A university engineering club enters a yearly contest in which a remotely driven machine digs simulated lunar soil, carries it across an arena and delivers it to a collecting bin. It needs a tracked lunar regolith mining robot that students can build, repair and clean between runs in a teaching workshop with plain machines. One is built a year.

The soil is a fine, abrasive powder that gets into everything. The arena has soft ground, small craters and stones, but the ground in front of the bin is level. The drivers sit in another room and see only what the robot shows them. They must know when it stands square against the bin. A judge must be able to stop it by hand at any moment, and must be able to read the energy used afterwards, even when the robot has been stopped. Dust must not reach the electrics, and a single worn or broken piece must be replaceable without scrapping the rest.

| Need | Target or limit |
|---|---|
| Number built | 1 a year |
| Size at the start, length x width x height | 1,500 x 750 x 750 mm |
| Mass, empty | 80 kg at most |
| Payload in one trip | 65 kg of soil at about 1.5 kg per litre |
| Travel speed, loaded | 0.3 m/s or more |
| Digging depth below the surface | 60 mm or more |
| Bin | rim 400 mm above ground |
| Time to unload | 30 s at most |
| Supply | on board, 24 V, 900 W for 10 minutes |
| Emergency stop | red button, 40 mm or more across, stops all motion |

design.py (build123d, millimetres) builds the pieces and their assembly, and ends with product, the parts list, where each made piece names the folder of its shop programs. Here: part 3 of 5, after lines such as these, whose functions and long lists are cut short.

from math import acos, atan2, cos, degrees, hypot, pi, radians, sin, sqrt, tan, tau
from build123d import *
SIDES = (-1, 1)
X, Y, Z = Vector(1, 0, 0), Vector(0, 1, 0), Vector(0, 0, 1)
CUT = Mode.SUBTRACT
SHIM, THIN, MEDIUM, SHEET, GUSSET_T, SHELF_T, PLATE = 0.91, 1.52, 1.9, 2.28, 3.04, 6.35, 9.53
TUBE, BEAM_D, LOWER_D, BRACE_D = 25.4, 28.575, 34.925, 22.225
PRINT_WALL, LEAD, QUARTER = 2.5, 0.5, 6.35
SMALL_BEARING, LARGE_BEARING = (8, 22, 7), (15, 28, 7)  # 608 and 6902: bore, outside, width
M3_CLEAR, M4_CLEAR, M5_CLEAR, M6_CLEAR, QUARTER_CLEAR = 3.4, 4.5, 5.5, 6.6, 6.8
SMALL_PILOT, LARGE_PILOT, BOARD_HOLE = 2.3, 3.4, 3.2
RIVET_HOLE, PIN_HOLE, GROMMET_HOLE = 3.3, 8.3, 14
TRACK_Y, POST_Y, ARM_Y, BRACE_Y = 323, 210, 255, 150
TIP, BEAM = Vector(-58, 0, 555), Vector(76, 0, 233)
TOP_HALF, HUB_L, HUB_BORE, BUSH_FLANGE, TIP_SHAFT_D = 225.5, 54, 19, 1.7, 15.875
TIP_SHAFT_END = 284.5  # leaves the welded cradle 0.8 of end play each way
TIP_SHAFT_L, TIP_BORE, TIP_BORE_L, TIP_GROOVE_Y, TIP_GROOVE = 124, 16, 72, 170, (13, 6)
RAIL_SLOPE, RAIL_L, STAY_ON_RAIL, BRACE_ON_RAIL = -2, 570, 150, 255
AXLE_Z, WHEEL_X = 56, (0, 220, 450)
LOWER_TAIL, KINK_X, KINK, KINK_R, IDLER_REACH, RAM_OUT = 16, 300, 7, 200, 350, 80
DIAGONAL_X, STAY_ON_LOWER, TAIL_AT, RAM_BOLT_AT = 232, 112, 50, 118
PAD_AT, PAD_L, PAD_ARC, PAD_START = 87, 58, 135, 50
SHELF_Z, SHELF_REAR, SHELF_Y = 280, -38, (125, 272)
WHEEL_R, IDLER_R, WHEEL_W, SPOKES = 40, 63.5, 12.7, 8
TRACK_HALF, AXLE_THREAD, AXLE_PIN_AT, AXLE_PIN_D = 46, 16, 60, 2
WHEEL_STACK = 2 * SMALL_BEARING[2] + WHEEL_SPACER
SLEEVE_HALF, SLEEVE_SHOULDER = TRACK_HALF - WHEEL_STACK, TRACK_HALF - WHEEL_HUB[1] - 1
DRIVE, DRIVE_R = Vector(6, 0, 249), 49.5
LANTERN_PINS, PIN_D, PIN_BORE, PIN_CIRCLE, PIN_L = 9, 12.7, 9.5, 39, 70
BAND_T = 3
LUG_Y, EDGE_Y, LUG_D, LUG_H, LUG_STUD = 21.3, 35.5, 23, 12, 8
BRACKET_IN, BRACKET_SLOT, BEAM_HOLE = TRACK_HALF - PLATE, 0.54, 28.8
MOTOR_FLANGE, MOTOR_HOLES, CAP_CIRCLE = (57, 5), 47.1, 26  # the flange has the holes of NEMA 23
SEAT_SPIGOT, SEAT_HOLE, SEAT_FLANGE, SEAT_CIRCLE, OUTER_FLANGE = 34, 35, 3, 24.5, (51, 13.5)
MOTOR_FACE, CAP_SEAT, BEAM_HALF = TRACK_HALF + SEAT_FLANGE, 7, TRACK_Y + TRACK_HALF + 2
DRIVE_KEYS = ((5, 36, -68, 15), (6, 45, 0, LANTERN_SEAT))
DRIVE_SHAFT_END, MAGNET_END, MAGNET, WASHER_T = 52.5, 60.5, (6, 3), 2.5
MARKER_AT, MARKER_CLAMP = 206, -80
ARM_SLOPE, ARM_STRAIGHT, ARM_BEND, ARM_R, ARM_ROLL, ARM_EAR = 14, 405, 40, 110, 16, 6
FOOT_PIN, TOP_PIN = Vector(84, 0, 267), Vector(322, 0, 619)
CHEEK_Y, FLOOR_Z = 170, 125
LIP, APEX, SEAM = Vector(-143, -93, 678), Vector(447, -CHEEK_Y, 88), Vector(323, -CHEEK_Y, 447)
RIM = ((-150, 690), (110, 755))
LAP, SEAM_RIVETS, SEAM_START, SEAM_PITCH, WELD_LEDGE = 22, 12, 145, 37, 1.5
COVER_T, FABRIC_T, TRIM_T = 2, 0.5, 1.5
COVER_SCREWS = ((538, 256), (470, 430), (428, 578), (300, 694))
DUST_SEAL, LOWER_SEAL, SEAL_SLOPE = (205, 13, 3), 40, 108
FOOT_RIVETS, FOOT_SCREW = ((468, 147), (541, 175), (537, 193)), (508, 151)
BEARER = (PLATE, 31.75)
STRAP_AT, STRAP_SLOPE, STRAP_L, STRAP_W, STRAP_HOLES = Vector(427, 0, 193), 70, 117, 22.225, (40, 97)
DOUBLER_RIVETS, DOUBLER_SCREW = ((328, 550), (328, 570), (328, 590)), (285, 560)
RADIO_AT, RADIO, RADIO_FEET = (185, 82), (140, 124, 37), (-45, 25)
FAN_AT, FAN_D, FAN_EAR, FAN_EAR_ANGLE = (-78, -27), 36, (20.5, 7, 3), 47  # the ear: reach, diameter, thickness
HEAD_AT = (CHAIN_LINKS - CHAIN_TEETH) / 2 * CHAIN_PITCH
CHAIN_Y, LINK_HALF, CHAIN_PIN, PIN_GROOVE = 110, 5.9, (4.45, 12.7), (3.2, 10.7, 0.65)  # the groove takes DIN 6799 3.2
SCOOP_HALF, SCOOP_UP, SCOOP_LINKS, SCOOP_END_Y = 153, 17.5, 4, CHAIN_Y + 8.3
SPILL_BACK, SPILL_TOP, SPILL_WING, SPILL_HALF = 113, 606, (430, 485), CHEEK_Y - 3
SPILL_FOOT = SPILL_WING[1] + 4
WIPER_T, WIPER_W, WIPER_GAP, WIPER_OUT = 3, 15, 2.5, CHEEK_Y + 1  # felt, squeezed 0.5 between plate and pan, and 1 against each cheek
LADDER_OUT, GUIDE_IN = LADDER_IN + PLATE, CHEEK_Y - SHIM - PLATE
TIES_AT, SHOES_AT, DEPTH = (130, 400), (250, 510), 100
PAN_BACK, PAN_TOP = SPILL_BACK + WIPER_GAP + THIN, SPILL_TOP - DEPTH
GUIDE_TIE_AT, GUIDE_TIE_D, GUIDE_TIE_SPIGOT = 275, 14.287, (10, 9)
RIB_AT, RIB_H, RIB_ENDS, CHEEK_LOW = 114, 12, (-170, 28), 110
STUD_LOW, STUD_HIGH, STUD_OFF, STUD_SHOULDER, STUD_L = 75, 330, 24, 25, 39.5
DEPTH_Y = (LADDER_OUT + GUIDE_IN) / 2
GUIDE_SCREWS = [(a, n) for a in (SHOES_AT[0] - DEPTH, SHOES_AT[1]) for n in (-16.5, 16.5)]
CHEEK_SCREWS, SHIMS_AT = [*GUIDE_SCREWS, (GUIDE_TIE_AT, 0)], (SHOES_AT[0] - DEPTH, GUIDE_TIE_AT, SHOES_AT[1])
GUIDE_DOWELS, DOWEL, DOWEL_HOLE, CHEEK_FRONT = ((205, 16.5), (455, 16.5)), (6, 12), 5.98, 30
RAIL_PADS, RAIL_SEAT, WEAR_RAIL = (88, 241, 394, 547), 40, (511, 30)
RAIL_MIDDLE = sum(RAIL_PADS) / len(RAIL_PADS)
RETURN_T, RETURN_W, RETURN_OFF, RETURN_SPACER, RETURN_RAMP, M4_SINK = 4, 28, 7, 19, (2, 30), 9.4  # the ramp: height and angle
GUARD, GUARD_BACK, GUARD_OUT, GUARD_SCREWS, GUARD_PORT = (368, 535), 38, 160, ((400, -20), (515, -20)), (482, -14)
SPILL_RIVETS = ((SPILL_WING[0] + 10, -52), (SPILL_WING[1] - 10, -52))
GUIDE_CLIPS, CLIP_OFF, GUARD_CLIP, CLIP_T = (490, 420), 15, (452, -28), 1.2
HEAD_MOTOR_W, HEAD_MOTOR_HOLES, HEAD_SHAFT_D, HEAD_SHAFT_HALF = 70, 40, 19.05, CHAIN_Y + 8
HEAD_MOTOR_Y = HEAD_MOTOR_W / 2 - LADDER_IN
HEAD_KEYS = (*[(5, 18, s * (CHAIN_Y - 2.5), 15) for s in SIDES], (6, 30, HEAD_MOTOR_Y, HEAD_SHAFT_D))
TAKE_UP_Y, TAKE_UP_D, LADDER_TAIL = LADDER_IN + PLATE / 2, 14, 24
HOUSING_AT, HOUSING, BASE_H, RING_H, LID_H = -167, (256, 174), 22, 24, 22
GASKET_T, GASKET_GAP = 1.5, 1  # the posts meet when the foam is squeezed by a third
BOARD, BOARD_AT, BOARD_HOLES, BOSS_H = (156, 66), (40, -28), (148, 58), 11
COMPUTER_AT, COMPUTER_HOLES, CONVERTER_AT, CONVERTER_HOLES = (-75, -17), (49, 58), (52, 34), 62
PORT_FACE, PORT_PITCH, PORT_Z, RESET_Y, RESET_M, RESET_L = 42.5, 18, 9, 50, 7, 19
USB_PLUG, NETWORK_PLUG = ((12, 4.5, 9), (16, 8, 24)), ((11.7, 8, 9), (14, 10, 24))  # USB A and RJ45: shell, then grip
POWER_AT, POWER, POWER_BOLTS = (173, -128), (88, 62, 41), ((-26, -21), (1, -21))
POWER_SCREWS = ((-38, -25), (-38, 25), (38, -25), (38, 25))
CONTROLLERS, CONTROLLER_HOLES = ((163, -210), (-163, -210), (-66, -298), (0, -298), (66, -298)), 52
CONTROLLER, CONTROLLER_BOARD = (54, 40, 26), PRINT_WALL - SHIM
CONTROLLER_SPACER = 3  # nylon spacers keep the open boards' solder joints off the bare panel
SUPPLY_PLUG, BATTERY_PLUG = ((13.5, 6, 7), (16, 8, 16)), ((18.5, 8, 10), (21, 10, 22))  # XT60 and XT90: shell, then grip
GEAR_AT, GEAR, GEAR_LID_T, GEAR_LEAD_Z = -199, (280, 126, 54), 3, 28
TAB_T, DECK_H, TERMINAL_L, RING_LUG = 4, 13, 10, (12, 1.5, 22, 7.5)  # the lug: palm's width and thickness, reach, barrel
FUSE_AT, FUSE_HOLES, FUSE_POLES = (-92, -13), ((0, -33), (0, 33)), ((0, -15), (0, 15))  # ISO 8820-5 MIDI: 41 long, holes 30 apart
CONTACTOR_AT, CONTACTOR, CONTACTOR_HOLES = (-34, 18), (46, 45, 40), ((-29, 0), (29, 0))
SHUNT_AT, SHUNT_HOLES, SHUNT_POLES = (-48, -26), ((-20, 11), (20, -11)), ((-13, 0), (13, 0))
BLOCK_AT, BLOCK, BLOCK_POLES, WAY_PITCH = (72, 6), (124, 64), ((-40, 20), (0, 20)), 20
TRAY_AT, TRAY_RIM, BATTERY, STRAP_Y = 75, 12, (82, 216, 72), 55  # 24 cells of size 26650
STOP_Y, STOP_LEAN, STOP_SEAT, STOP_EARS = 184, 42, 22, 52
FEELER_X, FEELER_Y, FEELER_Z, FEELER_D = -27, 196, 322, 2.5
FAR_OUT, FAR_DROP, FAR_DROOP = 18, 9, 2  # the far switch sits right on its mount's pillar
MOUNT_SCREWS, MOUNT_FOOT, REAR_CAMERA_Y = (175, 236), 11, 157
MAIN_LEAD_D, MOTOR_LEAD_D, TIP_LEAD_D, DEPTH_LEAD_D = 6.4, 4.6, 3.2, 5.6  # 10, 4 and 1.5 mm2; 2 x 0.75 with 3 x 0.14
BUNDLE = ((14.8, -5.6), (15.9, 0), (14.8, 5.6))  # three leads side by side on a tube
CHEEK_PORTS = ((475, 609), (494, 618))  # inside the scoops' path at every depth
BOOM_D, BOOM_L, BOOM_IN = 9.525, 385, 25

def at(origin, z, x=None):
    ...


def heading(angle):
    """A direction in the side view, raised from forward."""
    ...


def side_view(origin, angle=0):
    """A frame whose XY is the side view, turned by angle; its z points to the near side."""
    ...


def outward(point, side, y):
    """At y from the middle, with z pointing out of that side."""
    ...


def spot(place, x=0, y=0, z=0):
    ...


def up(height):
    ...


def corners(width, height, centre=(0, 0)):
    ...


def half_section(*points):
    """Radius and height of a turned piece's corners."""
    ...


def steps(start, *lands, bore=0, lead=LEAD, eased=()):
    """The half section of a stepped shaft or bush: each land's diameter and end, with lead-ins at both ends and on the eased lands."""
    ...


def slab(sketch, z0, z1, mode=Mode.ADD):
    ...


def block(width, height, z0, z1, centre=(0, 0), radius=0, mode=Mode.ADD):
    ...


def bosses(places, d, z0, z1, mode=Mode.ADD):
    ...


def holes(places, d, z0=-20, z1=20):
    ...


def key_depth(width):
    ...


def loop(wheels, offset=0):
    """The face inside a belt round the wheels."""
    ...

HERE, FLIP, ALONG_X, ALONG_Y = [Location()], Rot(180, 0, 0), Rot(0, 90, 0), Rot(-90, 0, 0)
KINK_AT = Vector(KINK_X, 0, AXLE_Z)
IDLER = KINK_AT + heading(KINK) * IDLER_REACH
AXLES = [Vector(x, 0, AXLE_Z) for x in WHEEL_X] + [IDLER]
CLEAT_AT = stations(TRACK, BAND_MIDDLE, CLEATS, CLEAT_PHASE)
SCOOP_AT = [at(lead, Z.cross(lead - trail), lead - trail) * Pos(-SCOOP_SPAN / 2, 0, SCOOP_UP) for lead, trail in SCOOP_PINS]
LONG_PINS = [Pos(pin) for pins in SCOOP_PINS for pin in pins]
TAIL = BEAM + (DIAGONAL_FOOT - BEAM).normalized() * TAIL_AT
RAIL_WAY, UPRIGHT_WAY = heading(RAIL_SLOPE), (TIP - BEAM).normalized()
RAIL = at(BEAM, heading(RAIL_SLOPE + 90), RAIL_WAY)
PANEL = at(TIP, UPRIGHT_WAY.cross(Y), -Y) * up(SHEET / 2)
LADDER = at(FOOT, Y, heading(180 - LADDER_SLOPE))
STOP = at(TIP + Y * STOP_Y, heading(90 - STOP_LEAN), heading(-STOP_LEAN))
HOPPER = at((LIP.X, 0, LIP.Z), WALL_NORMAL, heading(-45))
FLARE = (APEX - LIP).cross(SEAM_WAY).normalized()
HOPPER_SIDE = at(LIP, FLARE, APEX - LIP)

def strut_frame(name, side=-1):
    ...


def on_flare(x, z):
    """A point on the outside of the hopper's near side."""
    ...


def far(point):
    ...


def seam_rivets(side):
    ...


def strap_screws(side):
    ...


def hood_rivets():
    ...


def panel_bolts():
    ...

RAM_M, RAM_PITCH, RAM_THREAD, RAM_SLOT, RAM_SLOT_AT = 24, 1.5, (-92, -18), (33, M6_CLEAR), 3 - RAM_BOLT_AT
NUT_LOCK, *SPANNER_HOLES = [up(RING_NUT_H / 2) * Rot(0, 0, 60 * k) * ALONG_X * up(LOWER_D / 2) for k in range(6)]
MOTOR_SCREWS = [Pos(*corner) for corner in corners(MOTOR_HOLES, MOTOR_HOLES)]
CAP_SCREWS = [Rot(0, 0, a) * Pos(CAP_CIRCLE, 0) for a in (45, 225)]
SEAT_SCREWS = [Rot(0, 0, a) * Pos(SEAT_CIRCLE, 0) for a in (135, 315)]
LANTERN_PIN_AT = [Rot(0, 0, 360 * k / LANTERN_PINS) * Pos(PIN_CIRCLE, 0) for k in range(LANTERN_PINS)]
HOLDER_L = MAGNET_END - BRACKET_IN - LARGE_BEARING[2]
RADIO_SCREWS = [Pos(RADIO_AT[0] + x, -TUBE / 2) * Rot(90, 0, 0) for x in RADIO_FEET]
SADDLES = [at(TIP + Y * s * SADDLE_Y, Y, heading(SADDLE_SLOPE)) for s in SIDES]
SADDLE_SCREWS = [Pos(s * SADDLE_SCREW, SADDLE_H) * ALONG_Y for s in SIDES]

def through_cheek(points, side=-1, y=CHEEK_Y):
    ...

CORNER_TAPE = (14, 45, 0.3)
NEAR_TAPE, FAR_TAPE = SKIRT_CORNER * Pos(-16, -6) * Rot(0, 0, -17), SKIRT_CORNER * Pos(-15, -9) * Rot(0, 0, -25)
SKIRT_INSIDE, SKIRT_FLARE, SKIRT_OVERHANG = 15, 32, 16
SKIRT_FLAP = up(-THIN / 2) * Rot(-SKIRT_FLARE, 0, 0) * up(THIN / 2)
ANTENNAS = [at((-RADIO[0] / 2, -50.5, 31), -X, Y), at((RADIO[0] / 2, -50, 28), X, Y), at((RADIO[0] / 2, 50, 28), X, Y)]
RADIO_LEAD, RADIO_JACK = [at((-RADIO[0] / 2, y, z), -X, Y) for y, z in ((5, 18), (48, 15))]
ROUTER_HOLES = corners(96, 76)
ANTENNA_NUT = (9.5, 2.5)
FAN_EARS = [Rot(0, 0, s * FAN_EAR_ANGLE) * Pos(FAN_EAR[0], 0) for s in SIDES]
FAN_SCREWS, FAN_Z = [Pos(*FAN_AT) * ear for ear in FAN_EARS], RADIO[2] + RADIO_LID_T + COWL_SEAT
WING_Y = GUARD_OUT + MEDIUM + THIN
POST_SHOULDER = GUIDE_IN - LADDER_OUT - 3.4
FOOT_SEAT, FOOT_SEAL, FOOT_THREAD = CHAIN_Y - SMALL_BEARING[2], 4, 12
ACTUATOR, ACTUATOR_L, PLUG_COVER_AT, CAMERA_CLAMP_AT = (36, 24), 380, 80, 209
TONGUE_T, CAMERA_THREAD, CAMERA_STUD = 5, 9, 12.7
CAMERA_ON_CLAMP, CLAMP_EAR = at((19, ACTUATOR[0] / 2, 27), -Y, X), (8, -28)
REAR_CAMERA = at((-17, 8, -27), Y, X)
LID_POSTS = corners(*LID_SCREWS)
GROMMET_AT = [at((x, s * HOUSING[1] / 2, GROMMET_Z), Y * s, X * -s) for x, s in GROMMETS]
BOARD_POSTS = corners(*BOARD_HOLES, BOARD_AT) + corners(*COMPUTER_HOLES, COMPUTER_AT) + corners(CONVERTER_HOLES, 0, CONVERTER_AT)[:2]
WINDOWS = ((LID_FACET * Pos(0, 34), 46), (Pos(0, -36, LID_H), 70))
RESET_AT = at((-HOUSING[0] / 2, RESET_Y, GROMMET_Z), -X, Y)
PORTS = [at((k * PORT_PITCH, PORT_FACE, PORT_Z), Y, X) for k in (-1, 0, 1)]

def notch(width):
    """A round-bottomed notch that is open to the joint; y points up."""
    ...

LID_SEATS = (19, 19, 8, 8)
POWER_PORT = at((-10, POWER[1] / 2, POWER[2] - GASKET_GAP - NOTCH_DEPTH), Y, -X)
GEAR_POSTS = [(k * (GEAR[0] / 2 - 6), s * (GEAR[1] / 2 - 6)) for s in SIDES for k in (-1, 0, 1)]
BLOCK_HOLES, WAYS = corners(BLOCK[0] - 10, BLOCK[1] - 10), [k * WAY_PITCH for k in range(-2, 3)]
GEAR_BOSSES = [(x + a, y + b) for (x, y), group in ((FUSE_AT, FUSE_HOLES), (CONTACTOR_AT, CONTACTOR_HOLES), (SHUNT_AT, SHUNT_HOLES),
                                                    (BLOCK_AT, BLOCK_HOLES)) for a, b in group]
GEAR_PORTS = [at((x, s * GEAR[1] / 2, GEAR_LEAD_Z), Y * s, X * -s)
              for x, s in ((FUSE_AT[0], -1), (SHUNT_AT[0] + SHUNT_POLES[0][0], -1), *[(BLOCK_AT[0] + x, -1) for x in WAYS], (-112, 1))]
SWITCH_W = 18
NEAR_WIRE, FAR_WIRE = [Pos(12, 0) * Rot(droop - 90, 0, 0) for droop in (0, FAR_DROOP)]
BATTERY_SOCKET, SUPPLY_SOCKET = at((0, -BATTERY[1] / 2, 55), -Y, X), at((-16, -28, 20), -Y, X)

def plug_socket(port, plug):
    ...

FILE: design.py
def make_motor_controller():
    """An open board: terminals along the top, sockets along the bottom, and between them a heat sink and two capacitors."""
    width, length, height = CONTROLLER
    with BuildPart() as part:
        block(width, CONTROLLER_HOLES + 10, 0, CONTROLLER_BOARD, radius=4)
        block(width - 4, 14, 0, height, (0, length / 2 - 7), 1)
        block(width - 2, 8, 0, height - 2, (0, 4 - length / 2), 1)
        block(24, 14, 0, height - 2, (-13, -3))
        with Locations((-13, -3, height)), GridLocations(4.5, 0, 5, 1):
            Box(3, 14, 36, mode=CUT)
        bosses([(8, -3), (20, -3)], 10, 0, height - 4)
        with Locations(SUPPLY_SOCKET * up(-5)):
            Box(*SUPPLY_PLUG[1][:2], 10)
        plug_socket(SUPPLY_SOCKET, SUPPLY_PLUG)
        holes([(0, s * CONTROLLER_HOLES / 2) for s in SIDES], M4_CLEAR)
    return part.part


def make_computer():  # its ports face 59 mm of free room
    with BuildPart() as part:
        block(56, 2 * PORT_FACE, 0, 1.6, radius=3)
        block(16, 16, 1.6, 8, (0, -5))
        block(52, 10, 1.6, 16, (0, PORT_FACE - 5))
        block(5, 44, 1.6, 10, (24, 0))
        for port, plug in zip(PORTS, (USB_PLUG, USB_PLUG, NETWORK_PLUG)):
            plug_socket(port, plug)
        holes(corners(*COMPUTER_HOLES), BOARD_HOLE)
    return part.part


def make_plug(shell, grip):
    with BuildPart() as part:
        block(*shell[:2], -shell[2], 0)
        block(*grip[:2], 0, grip[2], radius=2)
    return part.part


def make_reset_button():
    with BuildPart() as part:
        revolve(steps(-14, (9.5, -PRINT_WALL), (RESET_M, 3), (4, 8), lead=0.2), Axis.Z)
        block(6, 0.6, -RESET_L, -14)
    return part.part


def make_power_jack():
    with BuildPart() as part:
        revolve(steps(-13, (6.5, -8), (8, 0), (10, 2), lead=0.2), Axis.Z)
        holes(HERE, 5.5, -7, 2)
    return part.part


def make_plain_nut(d, flats, height):
    with BuildPart() as part:
        with BuildSketch():
            RegularPolygon(flats / 2, 6, major_radius=False)
            Circle(d / 2, mode=CUT)
        extrude(amount=height)
    return part.part


def make_converter():
    with BuildPart() as part:
        block(CONVERTER_HOLES + 10, 14, 0, 1.6, radius=4)
        block(50, 40, 0, 18, radius=2)
        holes(corners(CONVERTER_HOLES, 0)[:2], BOARD_HOLE)
    return part.part


CONTACTOR_POLES = [at((s * 12, CONTACTOR[1] / 2 + 2, GEAR_LEAD_Z - BOSS_H), Y, X * s) for s in SIDES]


def on_deck(points):
    return [Pos(x, y, DECK_H) for x, y in points]


def terminals(places):
    bosses(places, 12, -3, 0)
    holes(places, 6, -TERMINAL_L, 0)  # M6


def make_fuse_holder():  # with its MIDI fuse, and a blade fuse beside it
    with BuildPart() as part:
        block(26, 78, 0, TAB_T, radius=4)
        block(26, 54, 0, DECK_H - 1, radius=3)
        block(20, 32, 0, DECK_H - 1, (-17, 11), 3)
        block(12, 41, DECK_H - 1, DECK_H - 0.2)
        block(12, 16, DECK_H - 1, DECK_H + 7)
        block(5, 19, DECK_H - 1, DECK_H + 11, (-20, 9))
        terminals(on_deck(FUSE_POLES))
        holes(FUSE_HOLES, M4_CLEAR)
    return part.part


def make_contactor():
    with BuildPart() as part:
        block(68, 14, 0, TAB_T, radius=4)
        block(*CONTACTOR[:2], 0, CONTACTOR[2], radius=3)
        terminals(CONTACTOR_POLES)
        holes(CONTACTOR_HOLES, M4_CLEAR)
    return part.part


def make_shunt():  # on its insulating base
    with BuildPart() as part:
        block(52, 32, 0, TAB_T, radius=3)
        block(44, 13, TAB_T, DECK_H - 1)
        block(10, 13, TAB_T, DECK_H - 3, mode=CUT)
        terminals(on_deck(SHUNT_POLES))
        holes(SHUNT_HOLES, M4_CLEAR)
    return part.part


def make_fuse_block():  # two bus bars; each way has a blade fuse and a pair of screw terminals
    edge = -BLOCK[1] / 2
    with BuildPart() as part:
        block(*BLOCK, 0, TAB_T, radius=4)
        block(len(WAYS) * WAY_PITCH, BLOCK[1], TAB_T, DECK_H - 2)
        for x in WAYS:
            block(5, 19, DECK_H - 2, DECK_H + 10, (x, -4))
            block(WAY_PITCH - 1, 14, DECK_H - 2, 26, (x, edge + 7))
        holes([(x + s * 4.5, edge + 7) for x in WAYS for s in SIDES], 6, 23, 26)
        terminals(on_deck(BLOCK_POLES))
        holes(BLOCK_HOLES, M4_CLEAR)
    return part.part


def make_ring_lug():
    width, thickness, reach, barrel = RING_LUG
    with BuildPart() as part:
        bosses(HERE, width, 0, thickness)
        block(13, barrel, 0, thickness, (6.5, 0))
        bosses([up(barrel / 2 + 0.2) * ALONG_X], barrel, 11, reach)
        holes(HERE, 6.4)
    return part.part


def make_energy_meter():
    with BuildPart() as part:
        block(48, 29, 0, 22, radius=2)
    return part.part


def make_router():
    with BuildPart() as part:
        block(106, 86, 0, 1.6, radius=3)
        block(30, 40, 1.6, 6, (26, 0))
        block(20, 48, 1.6, 15, (-43, 0))
        holes(ROUTER_HOLES, BOARD_HOLE)
        holes(HERE, 11)
    return part.part


def make_fan():
    with BuildPart() as part:
        bosses(HERE, FAN_D, 0, 10)
        bosses(FAN_EARS, FAN_EAR[1], 0, FAN_EAR[2])
        holes(HERE, FAN_D - 3)
        holes(FAN_EARS, M3_CLEAR)
        holes(FAN_EARS, 5.8, FAN_EAR[2], 10)
        bosses(HERE, 15, 0, 10)
        with Locations(up(4.5)), PolarLocations(11, 7):
            Box(9, 8, 1, rotation=(35, 0, 0))
        with Locations(up(9.25)), PolarLocations(12, 3):
            Box(10.5, 2.5, 1.5)
    return part.part


def make_antenna(angle, length, base=20, thread=7):
    knuckle = up(base) * Rot(0, angle, 0)
    with BuildPart() as part:
        bosses(HERE, QUARTER, -thread, 0)  # RP-SMA bulkhead, 1/4-36
        bosses(HERE, 9, 0, base)
        with Locations(up(base) * ALONG_Y):
            Cylinder(5.2, 9.6)
        bosses([knuckle], 8, 0, length)
        fillet(part.edges().filter_by(GeomType.CIRCLE).sort_by_distance(spot(knuckle, z=length))[0], 3)
    return part.part


def make_stop_station():
    with BuildPart() as part:
        block(STOP_EARS + 10, 14, 0, 2.5, radius=4)
        block(38, 38, 0, 32, radius=5)
        holes(HERE, 22.3, 20, 33)
        holes(corners(STOP_EARS, 0)[:2], M3_CLEAR)
    return part.part


def make_stop_button():
    with BuildPart() as part:
        revolve(half_section((0, 20), (11.1, 20), (11.1, 44), (25, 47), (25, 53), (18, 57), (0, 58)), Axis.Z)
    return part.part


def make_feeler_switch():
    with BuildPart() as part:
        block(26, 30, -SWITCH_W / 2, SWITCH_W / 2, radius=4)
        with Locations(Pos(17, 0) * ALONG_X):
            Cone(7, 3, 10)
        holes([ALONG_X], FEELER_D, 12, 23)
        holes([(0, s * 8) for s in SIDES], BOARD_HOLE)
    return part.part


def make_round(*lands, start=0, bore=0):
    with BuildPart() as part:
        revolve(steps(start, *lands, bore=bore, lead=0.2), Axis.Z)
    return part.part


def make_grommet(wall, hole=GROMMET_HOLE):
    return make_round((hole + 3, -wall), (hole, 0), (hole + 3, 1.5), start=-wall - 1.5, bore=hole - 3)


def make_notch_grommet():
    with BuildPart() as part:
        slab(notch(GROMMET_HOLE), -PRINT_WALL, 0)
        for z in (-PRINT_WALL - 1.5, 0):
            slab(notch(GROMMET_HOLE + 3), z, z + 1.5)
        holes(HERE, GROMMET_HOLE - 3)
    return part.part


def make_hose_clamp():
    hull = [(0, 0, LOWER_D / 2), (0, 2.6, LOWER_D / 2 + 2.4)]
    with BuildPart() as part:
        with BuildSketch():
            add(loop(hull, 0.7))
            Circle(LOWER_D / 2 + 3.2, mode=Mode.INTERSECT)
        extrude(amount=4.5, both=True)
        with BuildSketch():
            add(loop(hull))
            Circle(LOWER_D / 2 + 2.5, mode=Mode.INTERSECT)
        extrude(amount=5, both=True, mode=CUT)
    return part.part


def make_hose_clamp_worm():
    with BuildPart() as part:
        block(14, 8, -4.5, 4.5, (0, 4), 1)
        with BuildSketch(Plane.YZ.offset(7)), Locations((4, 0)):
            RegularPolygon(3.5, 6, major_radius=False)
        extrude(amount=5)
    return part.part

def make_wrap(width, tie=False):
    """Tape or a tie round a frame tube and the leads that lie along it."""
    hull = [(0, 0, TUBE / 2), *[(x, y, DEPTH_LEAD_D / 2 + 0.1) for x, y in BUNDLE]]
    with BuildPart() as part:
        extrude(loop(hull, 0.8) - loop(hull), width / 2, both=True)
        if tie:
            block(5, 6, -3.5, 3.5, (BUNDLE[1][0] + DEPTH_LEAD_D / 2 + 2.8, 0), 1)
    return part.part


def make_small_tie(d):
    with BuildPart() as part:
        bosses(HERE, d + 1.6, -1.25, 1.25)
        block(4, 4.5, -2.25, 2.25, (d / 2 + 2, 0), 1)
        holes(HERE, d)
    return part.part


def make_corner_tape():
    """Folded round the skirt's rear edge."""
    width, length, thickness = CORNER_TAPE
    with BuildPart() as part:
        block(width + thickness, length, -thickness, FABRIC_T + thickness, ((width - thickness) / 2, -length / 2))
        block(width, length, 0, FABRIC_T, (width / 2, -length / 2), mode=CUT)
    return part.part


def make_e_clip(groove, outside, thickness):
    with BuildPart() as part:
        bosses(HERE, outside, 0, thickness)
        holes(HERE, groove)
        block(outside, 0.88 * groove, 0, thickness, (outside / 2, 0), mode=CUT)
    return part.part


def clip_eye(d):
    """The middle of a P-clip's loop."""
    return d / 2 + CLIP_T + 4.2, 0, d / 2 + CLIP_T


def make_lead_clip(d):
    eye = [Pos(*clip_eye(d)) * ALONG_Y]
    with BuildPart() as part:
        block(clip_eye(d)[0] + 4.5, 9, 0, CLIP_T, (clip_eye(d)[0] / 2 - 2.25, 0))
        bosses(eye, d + 2 * CLIP_T, -4.5, 4.5)
        holes(eye, d)
        holes(HERE, M4_CLEAR)
    return part.part


def make_key(width, length):
    with BuildPart() as part:
        with BuildSketch():
            SlotOverall(length, width)
        extrude(amount=width)
    return part.part


def make_screw(d, length, head_d, head_h, socket, domed=False):
    crown = [(head_d / 2, 0.2 * head_h), (0.4 * head_d, 0.7 * head_h), (0.26 * head_d, head_h)] if domed else [(head_d / 2, 0.9 * head_h),
                                                                                                               (0.45 * head_d, head_h)]
    with BuildPart() as part:
        revolve(half_section((0, -length), (0.38 * d, -length), (d / 2, 0.12 * d - length), (d / 2, 0), (head_d / 2, 0), *crown,
                             (0, head_h)), Axis.Z)
        with BuildSketch(Plane.XY.offset(head_h)):
            RegularPolygon(socket / 2, 6, major_radius=False)
        extrude(amount=-0.55 * head_h, mode=CUT)
    return part.part


def make_cap_screw(d, length):
    return make_screw(d, length, 1.5 * d + 1, d, d - 1)


def make_button_screw(d, length):
    head, socket = {3: (5.7, 2), 4: (7.6, 2.5), 5: (9.5, 3), 6: (10.5, 4), QUARTER: (11.1, 4)}[d]
    return make_screw(d, length, head, 0.55 * d, socket, domed=True)


def make_hex_screw(d, length, flats, head_h):
    with BuildPart() as part:
        revolve(half_section((0, -length), (0.4 * d, -length), (d / 2, 0.1 * d - length), (d / 2, 0), (0, 0)), Axis.Z)
        with BuildSketch():
            RegularPolygon(flats / 2, 6, major_radius=False)
        extrude(amount=head_h)
    return part.part


def make_sunk_screw(d, length):
    head = 1.12 * d
    with BuildPart() as part:
        revolve(half_section((0, -length), (0.38 * d, -length), (d / 2, 0.12 * d - length), (d / 2, d / 2 - head), (head, 0), (0, 0)),
                Axis.Z)
        with BuildSketch():
            RegularPolygon(1.25, 6, major_radius=False)
        extrude(amount=-1.5, mode=CUT)
    return part.part


def make_tapping_screw(d, length):
    head, high = 0.95 * d, 0.83 * d
    with BuildPart() as part:
        revolve(half_section((0, -length), (0.1 * d, -length), (d / 2, 0.8 * d - length), (d / 2, 0), (head, 0), (head, 0.58 * high),
                             (0.65 * head, high), (0, high)), Axis.Z)
        with Locations(up(high)), PolarLocations(0, 2, angular_range=180):
            Box(d, 0.2 * d, high, mode=CUT)
    return part.part


def make_lock_nut(d):
    flats, body, height = {4: (7, 3.2, 5), 6: (10, 5.2, 7), 8: (13, 6.8, 9.2)}[d]
    with BuildPart() as part:
        with BuildSketch():
            RegularPolygon(flats / 2, 6, major_radius=False)
        extrude(amount=body)
        with Locations(up((body + height) / 2)):
            Cone(0.47 * flats, 0.4 * flats, height - body)
        holes(HERE, d)
    return part.part


def make_rivet(d, grip):
    dome = [(0.875 * d, 0), (0.7 * d, 0.33 * d), (0.35 * d, 0.55 * d), (0, 0.6 * d)]
    with BuildPart() as part:
        revolve(half_section(*[(r, -grip - z) for r, z in reversed(dome)], (d / 2, -grip), (d / 2, 0), *dome), Axis.Z)
    return part.part


def make_belt_rivet(d, grip):
    """Its wide countersunk head is drawn 0.3 under the belt's inner face, so the wheels roll on rubber."""
    dome = [(0.875 * d, 0), (0.7 * d, 0.33 * d), (0.35 * d, 0.55 * d), (0, 0.6 * d)]
    with BuildPart() as part:
        revolve(half_section((0, 0.3 - grip), (1.3 * d, 0.3 - grip), (1.3 * d, 0.5 - grip), (d / 2, 1.3 - grip), (d / 2, 0), *dome), Axis.Z)
    return part.part


def make_split_pin():
    wire = AXLE_PIN_D - 0.2
    with BuildPart() as part:
        bosses(HERE, wire, -5, 5)
        with Locations(up(6.2) * ALONG_Y):
            Torus(1.4, wire / 4)
        bosses([up(-4.4) * Rot(0, s * 35, 0) for s in SIDES], wire / 2, -7, 0)
    return part.part


# ---------------------------------------------------------------- where the copies stand

def lying(point, side, y, thickness, angle=0):
    """A flat piece in the side view, from y outward."""
    return side_view(Vector(point) + Y * (side * y + thickness * (side > 0)), angle)


def opposite(place):
    """Where the other hand of a piece stands on the far side."""
    plane = Plane(place)
    return at(far(plane.origin), -far(plane.z_dir), far(plane.x_dir))


def moved(places, *moves):
    return [place * move for place in places for move in moves]


def spread(place, points, z=0):
    return [place * Pos(x, y, z) for x, y in points]


def key_place(width, length, place, shaft):
    return at((shaft / 2 - key_depth(width), 0, place), X, Z)


ORIGIN, BOTH_WAYS = Vector(), (FLIP, Location())
CHEEK_OUT = CHEEK_Y + SHEET
TRACKS = [side_view(Y * s * TRACK_Y) for s in SIDES]
CLEAT_PLACES = moved(TRACKS, *moved(CLEAT_AT, up(BAND_T)))
STATIONS = [side_view(axle + Y * s * TRACK_Y, KINK) for s in SIDES for axle in AXLES]
HUBS = moved(STATIONS, *BOTH_WAYS)
ROAD_HUBS, IDLER_HUBS, FOOT_HUBS = HUBS[:6] + HUBS[8:14], HUBS[6:8] + HUBS[14:], moved([LADDER], *BOTH_WAYS)
RAMS = [at(IDLER + Y * s * TRACK_Y, heading(KINK), Y * s) for s in SIDES]
MARKERS = [at(KINK_AT + heading(KINK) * MARKER_AT + Y * s * TRACK_Y, heading(KINK + 90), heading(KINK)) for s in SIDES]
MESH = degrees(atan2(spot(CLEAT_AT[1]).Y - DRIVE.Z, spot(CLEAT_AT[1]).X - DRIVE.X)) - 180 / LANTERN_PINS
DRIVES = [outward(DRIVE, s, TRACK_Y) for s in SIDES]
LANTERNS = [drive * Rot(0, 0, -s * MESH) for s, drive in zip(SIDES, DRIVES)]
CAPS = [drive * up(TRACK_HALF) * Rot(0, 0, turn) for drive, turn in zip(DRIVES, (0, 90))]
ARMS = [side_view(TIP + Y * s * ARM_Y, ARM_SLOPE) for s in SIDES]
STRUT_SLOPE = (TOP_PIN - FOOT_PIN).get_angle(X)
ACTUATORS = [side_view(FOOT_PIN + Y * s * ARM_Y, STRUT_SLOPE) for s in SIDES]
PLUG_COVERS = moved(ACTUATORS, Pos(PLUG_COVER_AT, -ACTUATOR[0] / 2) * Rot(90, 0, 0))
CLAMP = ACTUATORS[0] * Pos(CAMERA_CLAMP_AT, 0)
PINS = [outward(pin, s, ARM_Y + TUBE / 2 + GUSSET_T) for pin in (FOOT_PIN, TOP_PIN) for s in SIDES]
DOUBLER_Y = ARM_Y + TUBE / 2 + 2 * GUSSET_T
RIM_WAY = (on_flare(*RIM[1]) - on_flare(*RIM[0])).normalized()
SKIRT = at(on_flare(*RIM[0]) - RIM_WAY * SKIRT_OVERHANG, FLARE, RIM_WAY) * SKIRT_FLAP
RADIO_BOX = ARMS[0] * Pos(*RADIO_AT, -20)
HEAD = LADDER * Pos(HEAD_AT, 0)
POSTS = moved(spread(LADDER, [(a, 0) for a in SHOES_AT]), *moved(BOTH_WAYS, up(LADDER_OUT)))
STUDS = (moved([LADDER * Pos(STUD_LOW, STUD_OFF)], *moved(BOTH_WAYS, up(LADDER_OUT)))
         + moved([LADDER * Pos(STUD_HIGH, STUD_OFF)], *moved(BOTH_WAYS, up(GUIDE_IN) * FLIP)))
TIES = spread(LADDER, [(a, 0) for a in TIES_AT])
RETURN_POSTS = [LADDER * at((a, -RAIL_SEAT, s * TAKE_UP_Y), -Y) for s in SIDES for a in RAIL_PADS]
MOTOR_LEAD_CLIPS = ([LADDER * at((a, -CLIP_OFF, -GUIDE_IN), Z, -Y) for a in GUIDE_CLIPS]
                    + [LADDER * at((*GUARD_CLIP, -LADDER_OUT - MEDIUM), -Z, Y)])
DEPTH_LEAD_CLIPS = [LADDER * at((a, CLIP_OFF, s * GUIDE_IN), Z * -s, Y) for s in SIDES for a in GUIDE_CLIPS]
GUARD_GROMMET = LADDER * Pos(*GUARD_PORT, -LADDER_OUT)
SMALL_SEATS = moved(HUBS, up(SLEEVE_HALF), up(TRACK_HALF - SMALL_BEARING[2])) + moved(FOOT_HUBS, up(FOOT_SEAT), up(CHAIN_Y))
LARGE_SEATS = moved(DRIVES, *moved(BOTH_WAYS, up(BRACKET_IN))) + moved([HEAD], *moved(BOTH_WAYS, up(LADDER_OUT - LARGE_BEARING[2])))
BOX, POWER_BOX = PANEL * Pos(0, HOUSING_AT), PANEL * Pos(*POWER_AT)
LID = BOX * up(BASE_H + RING_H)
GEAR_BOX, METER = PANEL * Pos(0, GEAR_AT, -SHEET) * Rot(0, 180, 0), POWER_BOX * Pos(-13.5, 0, PRINT_WALL)
MAIN_FUSE, MAIN_SWITCH, SHUNT, FUSE_BLOCK = spread(GEAR_BOX, (FUSE_AT, CONTACTOR_AT, SHUNT_AT, BLOCK_AT), BOSS_H)
# In the current's order, each turned toward its lead: fuse, contactor, the block's positive and negative bar, shunt
RING_LUGS = [place * pole * Rot(0, 0, turn)
             for place, poles, turns in ((MAIN_FUSE, on_deck(FUSE_POLES), (-90, 90)), (MAIN_SWITCH, CONTACTOR_POLES, (0, 0)),
                                         (FUSE_BLOCK, on_deck(BLOCK_POLES[::-1]), (150, 225)),
                                         (SHUNT, on_deck(SHUNT_POLES[::-1]), (25, -90))) for pole, turn in zip(poles, turns)]
CONTROLLER_SEATS = spread(PANEL, CONTROLLERS, CONTROLLER_SPACER)
SUPPLY_PLUGS = moved(CONTROLLER_SEATS, SUPPLY_SOCKET)
TRAY = RAIL * Pos(TRAY_AT, 0, -BEAM_D / 2)
MOUNTS = [at((FEELER_X, s * (FEELER_Y + SWITCH_W / 2), SHELF_Z + SHELF_T), Z, Y * s) for s in SIDES]
SWITCHES = [at((FEELER_X, -FEELER_Y, FEELER_Z), Y, -X), at((FEELER_X, FEELER_Y + FAR_OUT, FEELER_Z - FAR_DROP), -Y, -X)]
REAR_MOUNT = Pos(FEELER_X, REAR_CAMERA_Y, SHELF_Z)
CAMERAS = [CLAMP * CAMERA_ON_CLAMP, REAR_MOUNT * REAR_CAMERA]
BOOM = RAIL * Pos(RAIL_L, -POST_Y) * ALONG_X
BOOM_HEAD = BOOM * up(BOOM_L - 2 * BOOM_IN)
ON_UPRIGHT = at(TIP - Y * POST_Y, -UPRIGHT_WAY, UPRIGHT_WAY.cross(Y)) * Rot(0, 0, 40)
ON_ARM, ARM_KNEE = ARMS[0] * at(ORIGIN, X, Y) * Rot(0, 0, 46), at(X * (ARM_STRAIGHT + 1), X, Y)
ON_FAR_UPRIGHT, ON_FAR_ARM = [at(far(p.origin), far(p.z_dir), far(p.x_dir)) for p in map(Plane, (ON_UPRIGHT, ON_ARM))]
COMPUTER, CONVERTER, WIRE_TIE = BOX * Pos(*COMPUTER_AT, BOSS_H), BOX * Pos(*CONVERTER_AT, BOSS_H), Vector(76, -52, 25)

PLACES = {
    "Cross tube": [side_view(BEAM)],
    "Top tube": [at(TIP, Y, heading(90 - STOP_LEAN))],
    "Upright": [strut_frame("upright", s) for s in SIDES],
    "Rail": [strut_frame("rail", s) for s in SIDES],
    "Diagonal": [strut_frame("diagonal", s) for s in SIDES],
    "Near stay": [strut_frame("stay")],
    "Far stay": [strut_frame("stay", 1)],
    "Near brace": [strut_frame("brace")],
    "Far brace": [strut_frame("brace", 1)],
    "Lower tube": moved(TRACKS, Pos(0, AXLE_Z)),
    "Stay pad": [at(KINK_AT + heading(KINK) * PAD_AT + Y * s * TRACK_Y, heading(KINK + 90), Y * -s) * Rot(0, -PAD_START, 0) for s in SIDES],
    "Axle sleeve": STATIONS[:2] + STATIONS[4:6],
    "Front sleeve": STATIONS[2::4],
    "Tail sleeve": [outward(TAIL, s, TRACK_Y) for s in SIDES],
    "Actuator lug": [lying(BEAM + Y * s * ARM_Y, t, TUBE / 2, GUSSET_T) for s in SIDES for t in SIDES],
    "Shelf": [up(SHELF_Z + SHELF_T) * FLIP, up(SHELF_Z)],
    "Panel": [PANEL],
    "Battery tray": [TRAY],
    "Tube plug": [outward(BEAM, s, BEAM_HALF) for s in SIDES],
    "Rail plug": [BOOM * Pos(0, 2 * POST_Y)],
    "Road wheel": moved(ROAD_HUBS, up(TRACK_HALF - WHEEL_W)),
    "Idler": moved(IDLER_HUBS, up(TRACK_HALF - WHEEL_W)),
    "Wheel inner ring": SMALL_SEATS,
    "Wheel outer ring": SMALL_SEATS,
    "Wheel spacer": moved(HUBS, up(SLEEVE_HALF + SMALL_BEARING[2])) + moved(FOOT_HUBS, up(CHAIN_Y + SMALL_BEARING[2])),
    "Axle": STATIONS,
    "Hub washer": moved(ROAD_HUBS, up(TRACK_HALF)),
    "Idler washer": moved(IDLER_HUBS, up(TRACK_HALF)),
    "Axle nut": moved(HUBS, up(TRACK_HALF + WASHER_T)) + moved(FOOT_HUBS, up(FOOT_SEAT + WHEEL_STACK)),
    "Axle pin": moved(HUBS, up(AXLE_PIN_AT) * ALONG_X * Rot(0, 0, 90)),
    "Idler hub": STATIONS[3::4],
    "Tension ram": RAMS,
    "Tension nut": moved(RAMS, up(-RAM_OUT)),
    "Nut lock screw": moved(RAMS, up(-RAM_OUT) * NUT_LOCK * up((RAM_M - LOWER_D) / 2 + 8)),
    "Ram bolt": moved(RAMS, up(-RAM_BOLT_AT) * ALONG_X * up(LOWER_D / 2)),
    "Ram nut": moved(RAMS, up(-RAM_BOLT_AT) * ALONG_X * FLIP * up(LOWER_D / 2)),
    "Marker post": MARKERS,
    "Hose clamp": moved(MARKERS, at((MARKER_CLAMP, 0, 0), X, Y)),
    "Hose clamp worm": moved(MARKERS, at((MARKER_CLAMP, 0, LOWER_D / 2 + 3.2), X, Y)),
    "Tread band": TRACKS,
    "Grouser": CLEAT_PLACES[::2],
    "Flat cleat": CLEAT_PLACES[1::2],
    "Lug": moved(CLEAT_PLACES, *[Pos(0, s * LUG_Y, -BAND_T) * FLIP for s in SIDES]),
    "Lug nut": moved(CLEAT_PLACES, *[Pos(0, s * LUG_Y, THIN) for s in SIDES]),
    "Edge rivet": moved(CLEAT_PLACES, *[Pos(0, s * EDGE_Y, THIN) for s in SIDES]),
    "Near inner bracket": [side_view(DRIVE - Y * (TRACK_Y - BRACKET_IN))],
    "Near outer bracket": [side_view(DRIVE - Y * (TRACK_Y + BRACKET_IN))],
    "Far inner bracket": [side_view(DRIVE + Y * (TRACK_Y - BRACKET_IN))],
    "Far outer bracket": [side_view(DRIVE + Y * (TRACK_Y + BRACKET_IN))],
    "Tail screw": [outward(TAIL, s, TRACK_Y) * way * up(TRACK_HALF) for s in SIDES for way in BOTH_WAYS],
    "Inner bearing housing": moved(DRIVES, FLIP * up(TRACK_HALF)),
    "Outer bearing housing": CAPS,
    "Housing screw": moved(CAPS, *moved(SEAT_SCREWS, up(SEAT_FLANGE))),
    "Shaft inner ring": LARGE_SEATS,
    "Shaft outer ring": LARGE_SEATS,
    "Drive shaft": LANTERNS,
    "Drive spacer": LANTERNS,
    "Lantern wheel": LANTERNS,
    "Lantern hub": LANTERNS,
    "Lantern pin": moved(LANTERNS, *LANTERN_PIN_AT),
    "Drive key": moved(LANTERNS, key_place(*DRIVE_KEYS[0])),
    "Wheel key": moved(LANTERNS, key_place(*DRIVE_KEYS[1])),
    "Track motor": moved(DRIVES, up(-MOTOR_FACE)),
    "Track motor output": moved(LANTERNS, up(-MOTOR_FACE)),
    "Encoder cap": CAPS,
    "Motor screw": moved(DRIVES, *moved(MOTOR_SCREWS, FLIP * up(MOTOR_FACE + MOTOR_FLANGE[1]))),
    "Cap screw": moved(CAPS, *moved(CAP_SCREWS, up(CAP_SEAT))),
    "Encoder": moved(CAPS, up(16)),
    "Magnet holder": moved(DRIVES, up(MAGNET_END - HOLDER_L)),
    "Encoder magnet": moved(DRIVES, up(MAGNET_END - MAGNET[1])),
    "Tip shaft": [outward(TIP, s, TIP_SHAFT_END) for s in SIDES],
    "Shaft set screw": [at(TIP + Y * s * TIP_GROOVE_Y, heading(270 - STOP_LEAN)) * up(TIP_GROOVE[0] / 2 + 6) for s in SIDES],
    "End cap": [outward(TIP, s, TIP_SHAFT_END) for s in SIDES],
    "End cap screw": [outward(TIP, s, TIP_SHAFT_END + 4) for s in SIDES],
    "Near arm": ARMS[:1],
    "Far arm": ARMS[1:],
    "Arm hub": ARMS,
    "Pivot bush": moved(ARMS, *moved(BOTH_WAYS, up(HUB_L / 2))),
    "Outer gusset": [lying(TOP_PIN, s, ARM_Y + TUBE / 2, GUSSET_T) for s in SIDES],
    "Inner gusset": [lying(TOP_PIN, s, ARM_Y - TUBE / 2 - GUSSET_T, GUSSET_T) for s in SIDES],
    "Gusset doubler": [lying(TOP_PIN, s, DOUBLER_Y - GUSSET_T, GUSSET_T) for s in SIDES],
    "Doubler rivet": [place for s in SIDES for place in through_cheek(DOUBLER_RIVETS, s, DOUBLER_Y)],
    "Doubler screw": [place for s in SIDES for place in through_cheek([DOUBLER_SCREW], s, DOUBLER_Y)],
    "Tip actuator": ACTUATORS,
    "Tip motor": ACTUATORS,
    "Tip rod": [side_view(TOP_PIN + Y * s * ARM_Y, STRUT_SLOPE) for s in SIDES],
    "Clevis pin": PINS,
    "Pin clip": moved(PINS, up(-TUBE - 2 * GUSSET_T - 1.25)),
    "Plug cover": PLUG_COVERS,
    "Plug cover screw": moved(PLUG_COVERS, up(9)),
    "Camera clamp": [CLAMP],
    "Clamp screw": [CLAMP * Pos(*CLAMP_EAR, 6)],
    "Camera": CAMERAS,
    "Camera screw": moved(CAMERAS, FLIP * up(TONGUE_T)),
    "Rear camera mount": [REAR_MOUNT],
    "Hopper wall": [HOPPER],
    "Hopper side": [HOPPER_SIDE, at(far(LIP - FLARE * THIN), -far(FLARE), far(APEX - LIP))],
    "Hopper pan": HERE,
    "Near cheek": HERE,
    "Far cheek": HERE,
    "Cheek rib": [LADDER * at((RIB_AT + QUARTER * (s > 0), 0, s * CHEEK_Y), X * -s, Y) for s in SIDES],
    "Pan wiper": [LADDER * at((PAN_TOP - WIPER_W / 2, THIN - PAN_BACK, 0), Y, Z)],
    "Seam rivet": seam_rivets(-1) + seam_rivets(1),
    "Foot plate": [lying(ORIGIN, s, CHEEK_OUT, QUARTER) for s in SIDES],
    "Foot rivet": [place for s in SIDES for place in through_cheek(FOOT_RIVETS, s, CHEEK_OUT + QUARTER)],
    "Floor bearer": [side_view((FOOT_SCREW[0], 0, FLOOR_Z + BEARER[1] / 2))],
    "Bearer screw": [place for s in SIDES for place in through_cheek([FOOT_SCREW], s, CHEEK_OUT + QUARTER)],
    "Cheek strap": [at(STRAP_AT + Y * s * CHEEK_OUT, Y * s, heading(STRAP_SLOPE)) for s in SIDES],
    "Strap screw": strap_screws(-1) + strap_screws(1),
    "Hopper saddle": SADDLES,
    "Saddle screw": moved(SADDLES, *moved(SADDLE_SCREWS, up(MEDIUM))),
    "Lip": HERE,
    "Near skirt": [SKIRT],
    "Far skirt": [opposite(SKIRT)],
    "Corner tape": [SKIRT * NEAR_TAPE, opposite(SKIRT * FAR_TAPE) * up(-FABRIC_T)],
    "Cover side": [lying(ORIGIN, s, CHEEK_OUT, COVER_T) for s in SIDES],
    "Cover screw": [place for s in SIDES for place in through_cheek(COVER_SCREWS, s, CHEEK_OUT + COVER_T)],
    "Clinch nut": [place * FLIP for s in SIDES for place in through_cheek(COVER_SCREWS, s)],
    "Cheek grommet": through_cheek(CHEEK_PORTS, -1, CHEEK_OUT) + through_cheek(CHEEK_PORTS[1:], 1, CHEEK_OUT),
    "Hood": HERE,
    "Hood rivet": [place for s in SIDES for place in through_cheek(hood_rivets(), s, CHEEK_OUT + COVER_T)],
    "Hood trim": [lying(ORIGIN, s, CHEEK_OUT + COVER_T, TRIM_T) for s in SIDES],
    "Dust seal": [lying((460, 0, 406), s, CHEEK_OUT, DUST_SEAL[2], SEAL_SLOPE) for s in SIDES],
    "Lower seal": [lying((507, 0, 262), s, CHEEK_OUT, DUST_SEAL[2], SEAL_SLOPE) for s in SIDES],
    "Radio box": [RADIO_BOX],
    "Radio lid": [RADIO_BOX * up(RADIO[2])],
    "Radio screw": moved(ARMS[:1], *RADIO_SCREWS),
    "Router": [RADIO_BOX * up(BOSS_H)],
    "Fan cowl": [RADIO_BOX * Pos(*FAN_AT, FAN_Z)],
    "Fan": [RADIO_BOX * Pos(*FAN_AT, FAN_Z)],
    "Fan screw": moved([RADIO_BOX * up(FAN_Z + FAN_EAR[2])], *FAN_SCREWS),
    "Rear antenna": [RADIO_BOX * ANTENNAS[0] * up(ANTENNA_NUT[1])],
    "Bent antenna": moved([RADIO_BOX], ANTENNAS[1]),
    "Straight antenna": moved([RADIO_BOX], ANTENNAS[2]),
    "Antenna nut": moved([RADIO_BOX], *moved(ANTENNAS, FLIP * up(PRINT_WALL)), ANTENNAS[0]),
    "Power jack": [RADIO_BOX * RADIO_JACK],
    "Jack nut": [RADIO_BOX * RADIO_JACK * FLIP * up(PRINT_WALL)],
    "Power plug": [RADIO_BOX * RADIO_JACK * up(2)],
    "Depth guide": moved([LADDER], up(-GUIDE_IN - PLATE), up(GUIDE_IN)),
    "Guide dowel": [place * way * up(CHEEK_Y + 2 - DOWEL[1]) for way in BOTH_WAYS for place in spread(LADDER, GUIDE_DOWELS)],
    "Guide shim": [LADDER * Pos(a, 0, y) for y in (-CHEEK_Y, CHEEK_Y - SHIM) for a in SHIMS_AT],
    "Guide screw": [place * way * up(CHEEK_OUT) for way in BOTH_WAYS for place in spread(LADDER, GUIDE_SCREWS)],
    "Guide tie": [LADDER * Pos(GUIDE_TIE_AT, 0)],
    "Tie screw": moved([LADDER * Pos(GUIDE_TIE_AT, 0)], *moved(BOTH_WAYS, up(CHEEK_OUT))),
    "Depth actuator": [LADDER * Pos(STUD_HIGH, STUD_OFF, s * DEPTH_Y) for s in SIDES],
    "Depth rod": [LADDER * Pos(STUD_LOW, STUD_OFF, s * DEPTH_Y) for s in SIDES],
    "Actuator stud": STUDS,
    "Stud washer": moved(STUDS, up(STUD_L)),
    "Stud screw": moved(STUDS, up(STUD_L + 1.6)),
    "Ladder plate": moved([LADDER], *moved(BOTH_WAYS, up(LADDER_OUT))),
    "Ladder tie": TIES,
    "Guide post": POSTS,
    "Guide shoe": moved(POSTS, up(POST_SHOULDER)),
    "Ladder screw": moved(TIES, *moved(BOTH_WAYS, up(LADDER_OUT))) + moved(POSTS, FLIP * up(PLATE)),
    "Wear rail": [LADDER * at((RAIL_MIDDLE, RAIL_SEAT, s * TAKE_UP_Y), Y, X * -s) for s in SIDES],
    "Rail screw": [LADDER * at((a, RAIL_SEAT + QUARTER, s * TAKE_UP_Y), Y) for s in SIDES for a in RAIL_PADS],
    "Return rail": [LADDER * at((RAIL_MIDDLE, -RAIL_SEAT - RETURN_SPACER, s * TAKE_UP_Y), Y, X * -s) for s in SIDES],
    "Return spacer": RETURN_POSTS,
    "Return screw": moved(RETURN_POSTS, up(RETURN_SPACER + RETURN_T - 0.22)),
    "Near guard": [LADDER],
    "Far guard": [LADDER],
    "Guard screw": [place * way * up(LADDER_OUT + MEDIUM) for way in BOTH_WAYS for place in spread(LADDER, GUARD_SCREWS)],
    "Guard grommet": [GUARD_GROMMET],
    "Spill plate": [LADDER],
    "Side wiper": [LADDER * at(((SPILL_FOOT + SPILL_TOP) / 2, -SPILL_BACK, s * (WIPER_OUT - WIPER_W / 2)), -Y, X) for s in SIDES],
    "Spill rivet": [place * way * up(WING_Y) for way in BOTH_WAYS for place in spread(LADDER, SPILL_RIVETS)],
    "Motor lead clip": MOTOR_LEAD_CLIPS,
    "Depth lead clip": DEPTH_LEAD_CLIPS,
    "Clip screw": moved(DEPTH_LEAD_CLIPS + MOTOR_LEAD_CLIPS, up(CLIP_T)),
    "Ladder motor": [HEAD * up(HEAD_MOTOR_Y)],
    "Ladder motor output": [HEAD * up(HEAD_MOTOR_Y)],
    "Ladder motor screw": spread(HEAD * FLIP, corners(HEAD_MOTOR_HOLES, HEAD_MOTOR_HOLES), LADDER_OUT),
    "Head shaft": [HEAD],
    "Motor key": [HEAD * key_place(*HEAD_KEYS[2])],
    "Sprocket key": [HEAD * key_place(*key) for key in HEAD_KEYS[:2]],
    "Head sprocket": moved([HEAD], *moved(BOTH_WAYS, up(CHAIN_Y))),
    "End washer": moved([HEAD], *moved(BOTH_WAYS, up(HEAD_SHAFT_HALF + 0.5))),
    "End screw": moved([HEAD], *moved(BOTH_WAYS, up(HEAD_SHAFT_HALF + 2.1))),
    "Foot axle": [LADDER],
    "Take-up screw": [LADDER * at((-LADDER_TAIL, 0, s * TAKE_UP_Y), -X) for s in SIDES],
    "Foot wheel": moved([LADDER], *moved(BOTH_WAYS, up(CHAIN_Y))),
    "Foot seal": moved(FOOT_HUBS, up(FOOT_SEAT - FOOT_SEAL), up(CHAIN_Y + SMALL_BEARING[2] + 0.5)),
    "Chain": [LADDER * up(-CHAIN_Y)],
    "Far chain": [LADDER * up(CHAIN_Y)],
    "Scoop": moved([LADDER], *SCOOP_AT),
    "Scoop end": moved([LADDER], *moved(SCOOP_AT, *[lying(ORIGIN, s, SCOOP_END_Y, SHEET) for s in SIDES])),
    "Scoop side": moved([LADDER], *moved(SCOOP_AT, *[lying(ORIGIN, s, SCOOP_HALF - WELD_LEDGE - THIN, THIN) for s in SIDES])),
    "Scoop clip": [LADDER * pin * way * up(CHAIN_Y + PIN_GROOVE[1]) for way in BOTH_WAYS for pin in LONG_PINS],
    "Housing base": [BOX],
    "Housing ring": [BOX * up(BASE_H)],
    "Housing gasket": [BOX * up(z - GASKET_GAP) for z in (BASE_H, BASE_H + RING_H)],
    "Housing lid": [LID],
    "Upper window": [LID * WINDOWS[0][0] * up(-PRINT_WALL - 1.5)],
    "Lower window": [LID * WINDOWS[1][0] * up(-PRINT_WALL - 1.5)],
    "Lid insert": spread(BOX, LID_POSTS, BASE_H),
    "Long lid screw": spread(LID, LID_POSTS[:2], LID_SEATS[0]),
    "Short lid screw": spread(LID, LID_POSTS[2:], LID_SEATS[2]),
    "Notch grommet": moved([BOX], *GROMMET_AT) + [POWER_BOX * POWER_PORT],

    "Grommet": moved([GEAR_BOX], *GEAR_PORTS),
    "Large grommet": [RADIO_BOX * RADIO_LEAD],
    "Reset button": [BOX * RESET_AT],
    "Reset nut": [BOX * RESET_AT],
    "Control board": [BOX * Pos(*BOARD_AT, BOSS_H)],
    "Tilt sensor": [BOX * Pos(*BOARD_AT, BOSS_H + 1.6)],
    "Computer": [COMPUTER],
    "USB plug": moved([COMPUTER], *PORTS[:2]),
    "Network plug": moved([COMPUTER], PORTS[2]),
    "Converter": [CONVERTER],
    "Board screw": spread(BOX, BOARD_POSTS, BOSS_H + 1.6) + spread(RADIO_BOX, ROUTER_HOLES, BOSS_H + 1.6),
    "Power box": [POWER_BOX],
    "Power gasket": [POWER_BOX * up(POWER[2] - GASKET_GAP)],
    "Power lid": [POWER_BOX * up(POWER[2])],
    "Energy meter": [METER],
    "Switchgear box": [GEAR_BOX],
    "Switchgear gasket": [GEAR_BOX * up(GEAR[2] - GASKET_GAP)],
    "Switchgear lid": [GEAR_BOX * up(GEAR[2])],
    "Fuse holder": [MAIN_FUSE],
    "Contactor": [MAIN_SWITCH],
    "Shunt": [SHUNT],
    "Fuse block": [FUSE_BLOCK],
    "Switchgear screw": spread(GEAR_BOX, GEAR_BOSSES, BOSS_H + TAB_T),
    "Ring lug": RING_LUGS,
    "Terminal screw": moved(RING_LUGS, up(RING_LUG[1])),
    "Small screw": (spread(POWER_BOX, POWER_SCREWS, POWER[2] + 3) + spread(STOP, corners(STOP_EARS, 0)[:2], STOP_SEAT + 2.5)
                    + [RADIO_BOX * up(RADIO[2] + 3)] + spread(GEAR_BOX, GEAR_POSTS, GEAR[2] + GEAR_LID_T)),
    "Controller spacer": spread(PANEL, panel_bolts()[2]),
    "Motor controller": CONTROLLER_SEATS[:2] + CONTROLLER_SEATS[4:],
    "Actuator controller": CONTROLLER_SEATS[2:4],
    "Controller frame": CONTROLLER_SEATS,
    "Supply plug": SUPPLY_PLUGS,
    "Panel screw": [screw for group, z in zip(panel_bolts(), (0, 0, CONTROLLER_SPACER)) for screw in spread(PANEL, group, PRINT_WALL + z)],
    "Small nut": moved([nut for group, z in zip(panel_bolts(), (PRINT_WALL, 0, 0)) for nut in spread(PANEL, group, -SHEET - z)]
                       + [CLAMP * Pos(*CLAMP_EAR, -6)], FLIP),
    "Battery": [TRAY],
    "Battery plug": [TRAY * BATTERY_SOCKET],
    "Battery strap": [TRAY * side_view(Y * s * STRAP_Y) for s in SIDES],
    "Stop saddle": [STOP],
    "Stop saddle screw": [STOP * up(18.4)],
    "Stop station": [STOP * up(STOP_SEAT)],
    "Stop button": [STOP * up(STOP_SEAT)],
    "Feeler mount": MOUNTS[:1],
    "Far feeler mount": MOUNTS[1:],
    "Tape head": MOUNTS[1:],
    "Mount screw": [Pos(FEELER_X, s * y, SHELF_Z) * FLIP for s in SIDES for y in MOUNT_SCREWS] + [REAR_MOUNT * up(SHELF_T)],
    "Feeler switch": SWITCHES,
    "Switch screw": moved(SWITCHES, *[Pos(0, s * 8, SWITCH_W / 2) for s in SIDES]),
    "Feeler": [SWITCHES[0] * NEAR_WIRE],
    "Far feeler": [SWITCHES[1] * FAR_WIRE],
    "Boom plug": [BOOM],
    "Boom": [BOOM * up(BOOM_L / 2 - BOOM_IN)],
    "Boom head": [BOOM_HEAD],
    "Bump switch": [BOOM_HEAD * up(52)],
    "Bump plunger": [BOOM_HEAD * up(80)],
    "Bump disc": [BOOM_HEAD * up(96)],
    "Tape wrap": [ON_UPRIGHT * up(70), ON_UPRIGHT * up(208), ON_ARM * up(78)],
    "Wide tape": [ON_FAR_UPRIGHT * up(18)],
    "Cable tie": [ON_UPRIGHT * up(83), ON_UPRIGHT * up(112), ON_ARM * up(196), ON_FAR_UPRIGHT * up(208), ON_FAR_ARM * up(78),
                  ON_FAR_ARM * up(196), *moved(ARMS, ARM_KNEE), ON_FAR_UPRIGHT * up(62)],
    "Small tie": [PANEL * at(WIRE_TIE, (3, -1, 0), (-1, -3, 0))],
}


def copies(name, piece):
    return [place * piece for place in PLACES[name]]


def named(name, *numbers):
    """The names of these copies of a piece, or of all."""
    return [f"{name}-{k}" for k in numbers or range(1, len(PLACES[name]) + 1)]


def every(*names):
    return [copy for name in names for copy in named(name)]


def pair(k):
    return 2 * k - 1, 2 * k


def share(name, k, parts=2):
    """The k-th of equal shares of a piece's copies: 1 the near side's, 2 the far side's."""
    size = len(PLACES[name]) // parts
    return named(name)[(k - 1) * size:k * size]


def joined(kind, firsts, seconds):
    """Each of the first copies with its share of the second."""
    return [[a, seconds[k * len(seconds) // len(firsts)], kind] for k, a in enumerate(firsts)]


def tapped(places, d, start, end, male=False, pitch=None):
    pitch = pitch or {3: 0.5, 4: 0.7, 5: 0.8, 6: 1, 8: 1.25}[d]
    return [{"male": male, "d": d, "pitch": pitch, "from": spot(place, z=start), "to": spot(place, z=end)} for place in places]


def made(name, material, finish, **more):
    return {name: {"folder": name.lower().replace(" ", "_"), "material": material, "finish": finish, **more}}


def unit(name, sold_as, material, finish, grams, **more):
    return {name: {"bought": sold_as, "material": material, "finish": finish, "grams": grams, **more}}


def standard(name, size):
    return {name: {"bought": size, "finish": "zinc steel"}}


def own_place(copy):
    name, _, number = copy.rpartition("-")
    return PLACES[name][int(number) - 1]


def own_way(copy, way):
    return spot(own_place(copy), *way) - spot(own_place(copy))


def put(names, way=Z, travel=40, world=None):
    """A step for each copy, which comes in along its own way."""
    return [{"put": [copy], "from": world or own_way(copy, way), "travel": travel} for copy in names]


def together(names, way=Z, travel=40):
    return [{"put": names, "from": own_way(names[0], way), "travel": travel}]


def behind_panel(names):
    """Each nut comes from the front, between the braces."""
    back = -Plane(PANEL).z_dir
    return [{"put": [copy], "path": [back * 15, back * 10 - Y * own_place(copy).position.Y / 2, back * 600]} for copy in names]


def laid(names, how):
    return [{"put": [copy], "in_place": how} for copy in names]


def aside(name, group, world, travel):
    return [{"group": name, "steps": group}, {"put": ["@" + name], "from": world, "travel": travel}]


def rings(size, k):
    return [f"{size} outer ring-{k}", f"{size} inner ring-{k}"]


HANDS = ((1, "near", -1), (2, "far", 1))
WHEELS = [copy for k in (1, 2) for copy in share("Road wheel", k) + share("Idler", k)]
WASHERS = [copy for k in (1, 2) for copy in share("Hub washer", k) + share("Idler washer", k)]
WRAPPED = ["Upright-1", "Upright-1", "Near arm-1", "Upright-2", "Far arm-1", "Far arm-1", "Near arm-1", "Far arm-1", "Upright-2"]
WHEEL_JOINTS = [f"{hand} wheel {k}" for _, hand, _ in HANDS for k in range(1, 9)]
CHAINS = every("Chain", "Far chain")
STAYS, BRACES, ARM_PAIR, CHEEKS, SKIRT_PAIR, GUARDS, INNER_BRACKETS, OUTER_BRACKETS = [
    every("Near " + n, "Far " + n) for n in ("stay", "brace", "arm", "cheek", "skirt", "guard", "inner bracket", "outer bracket")]
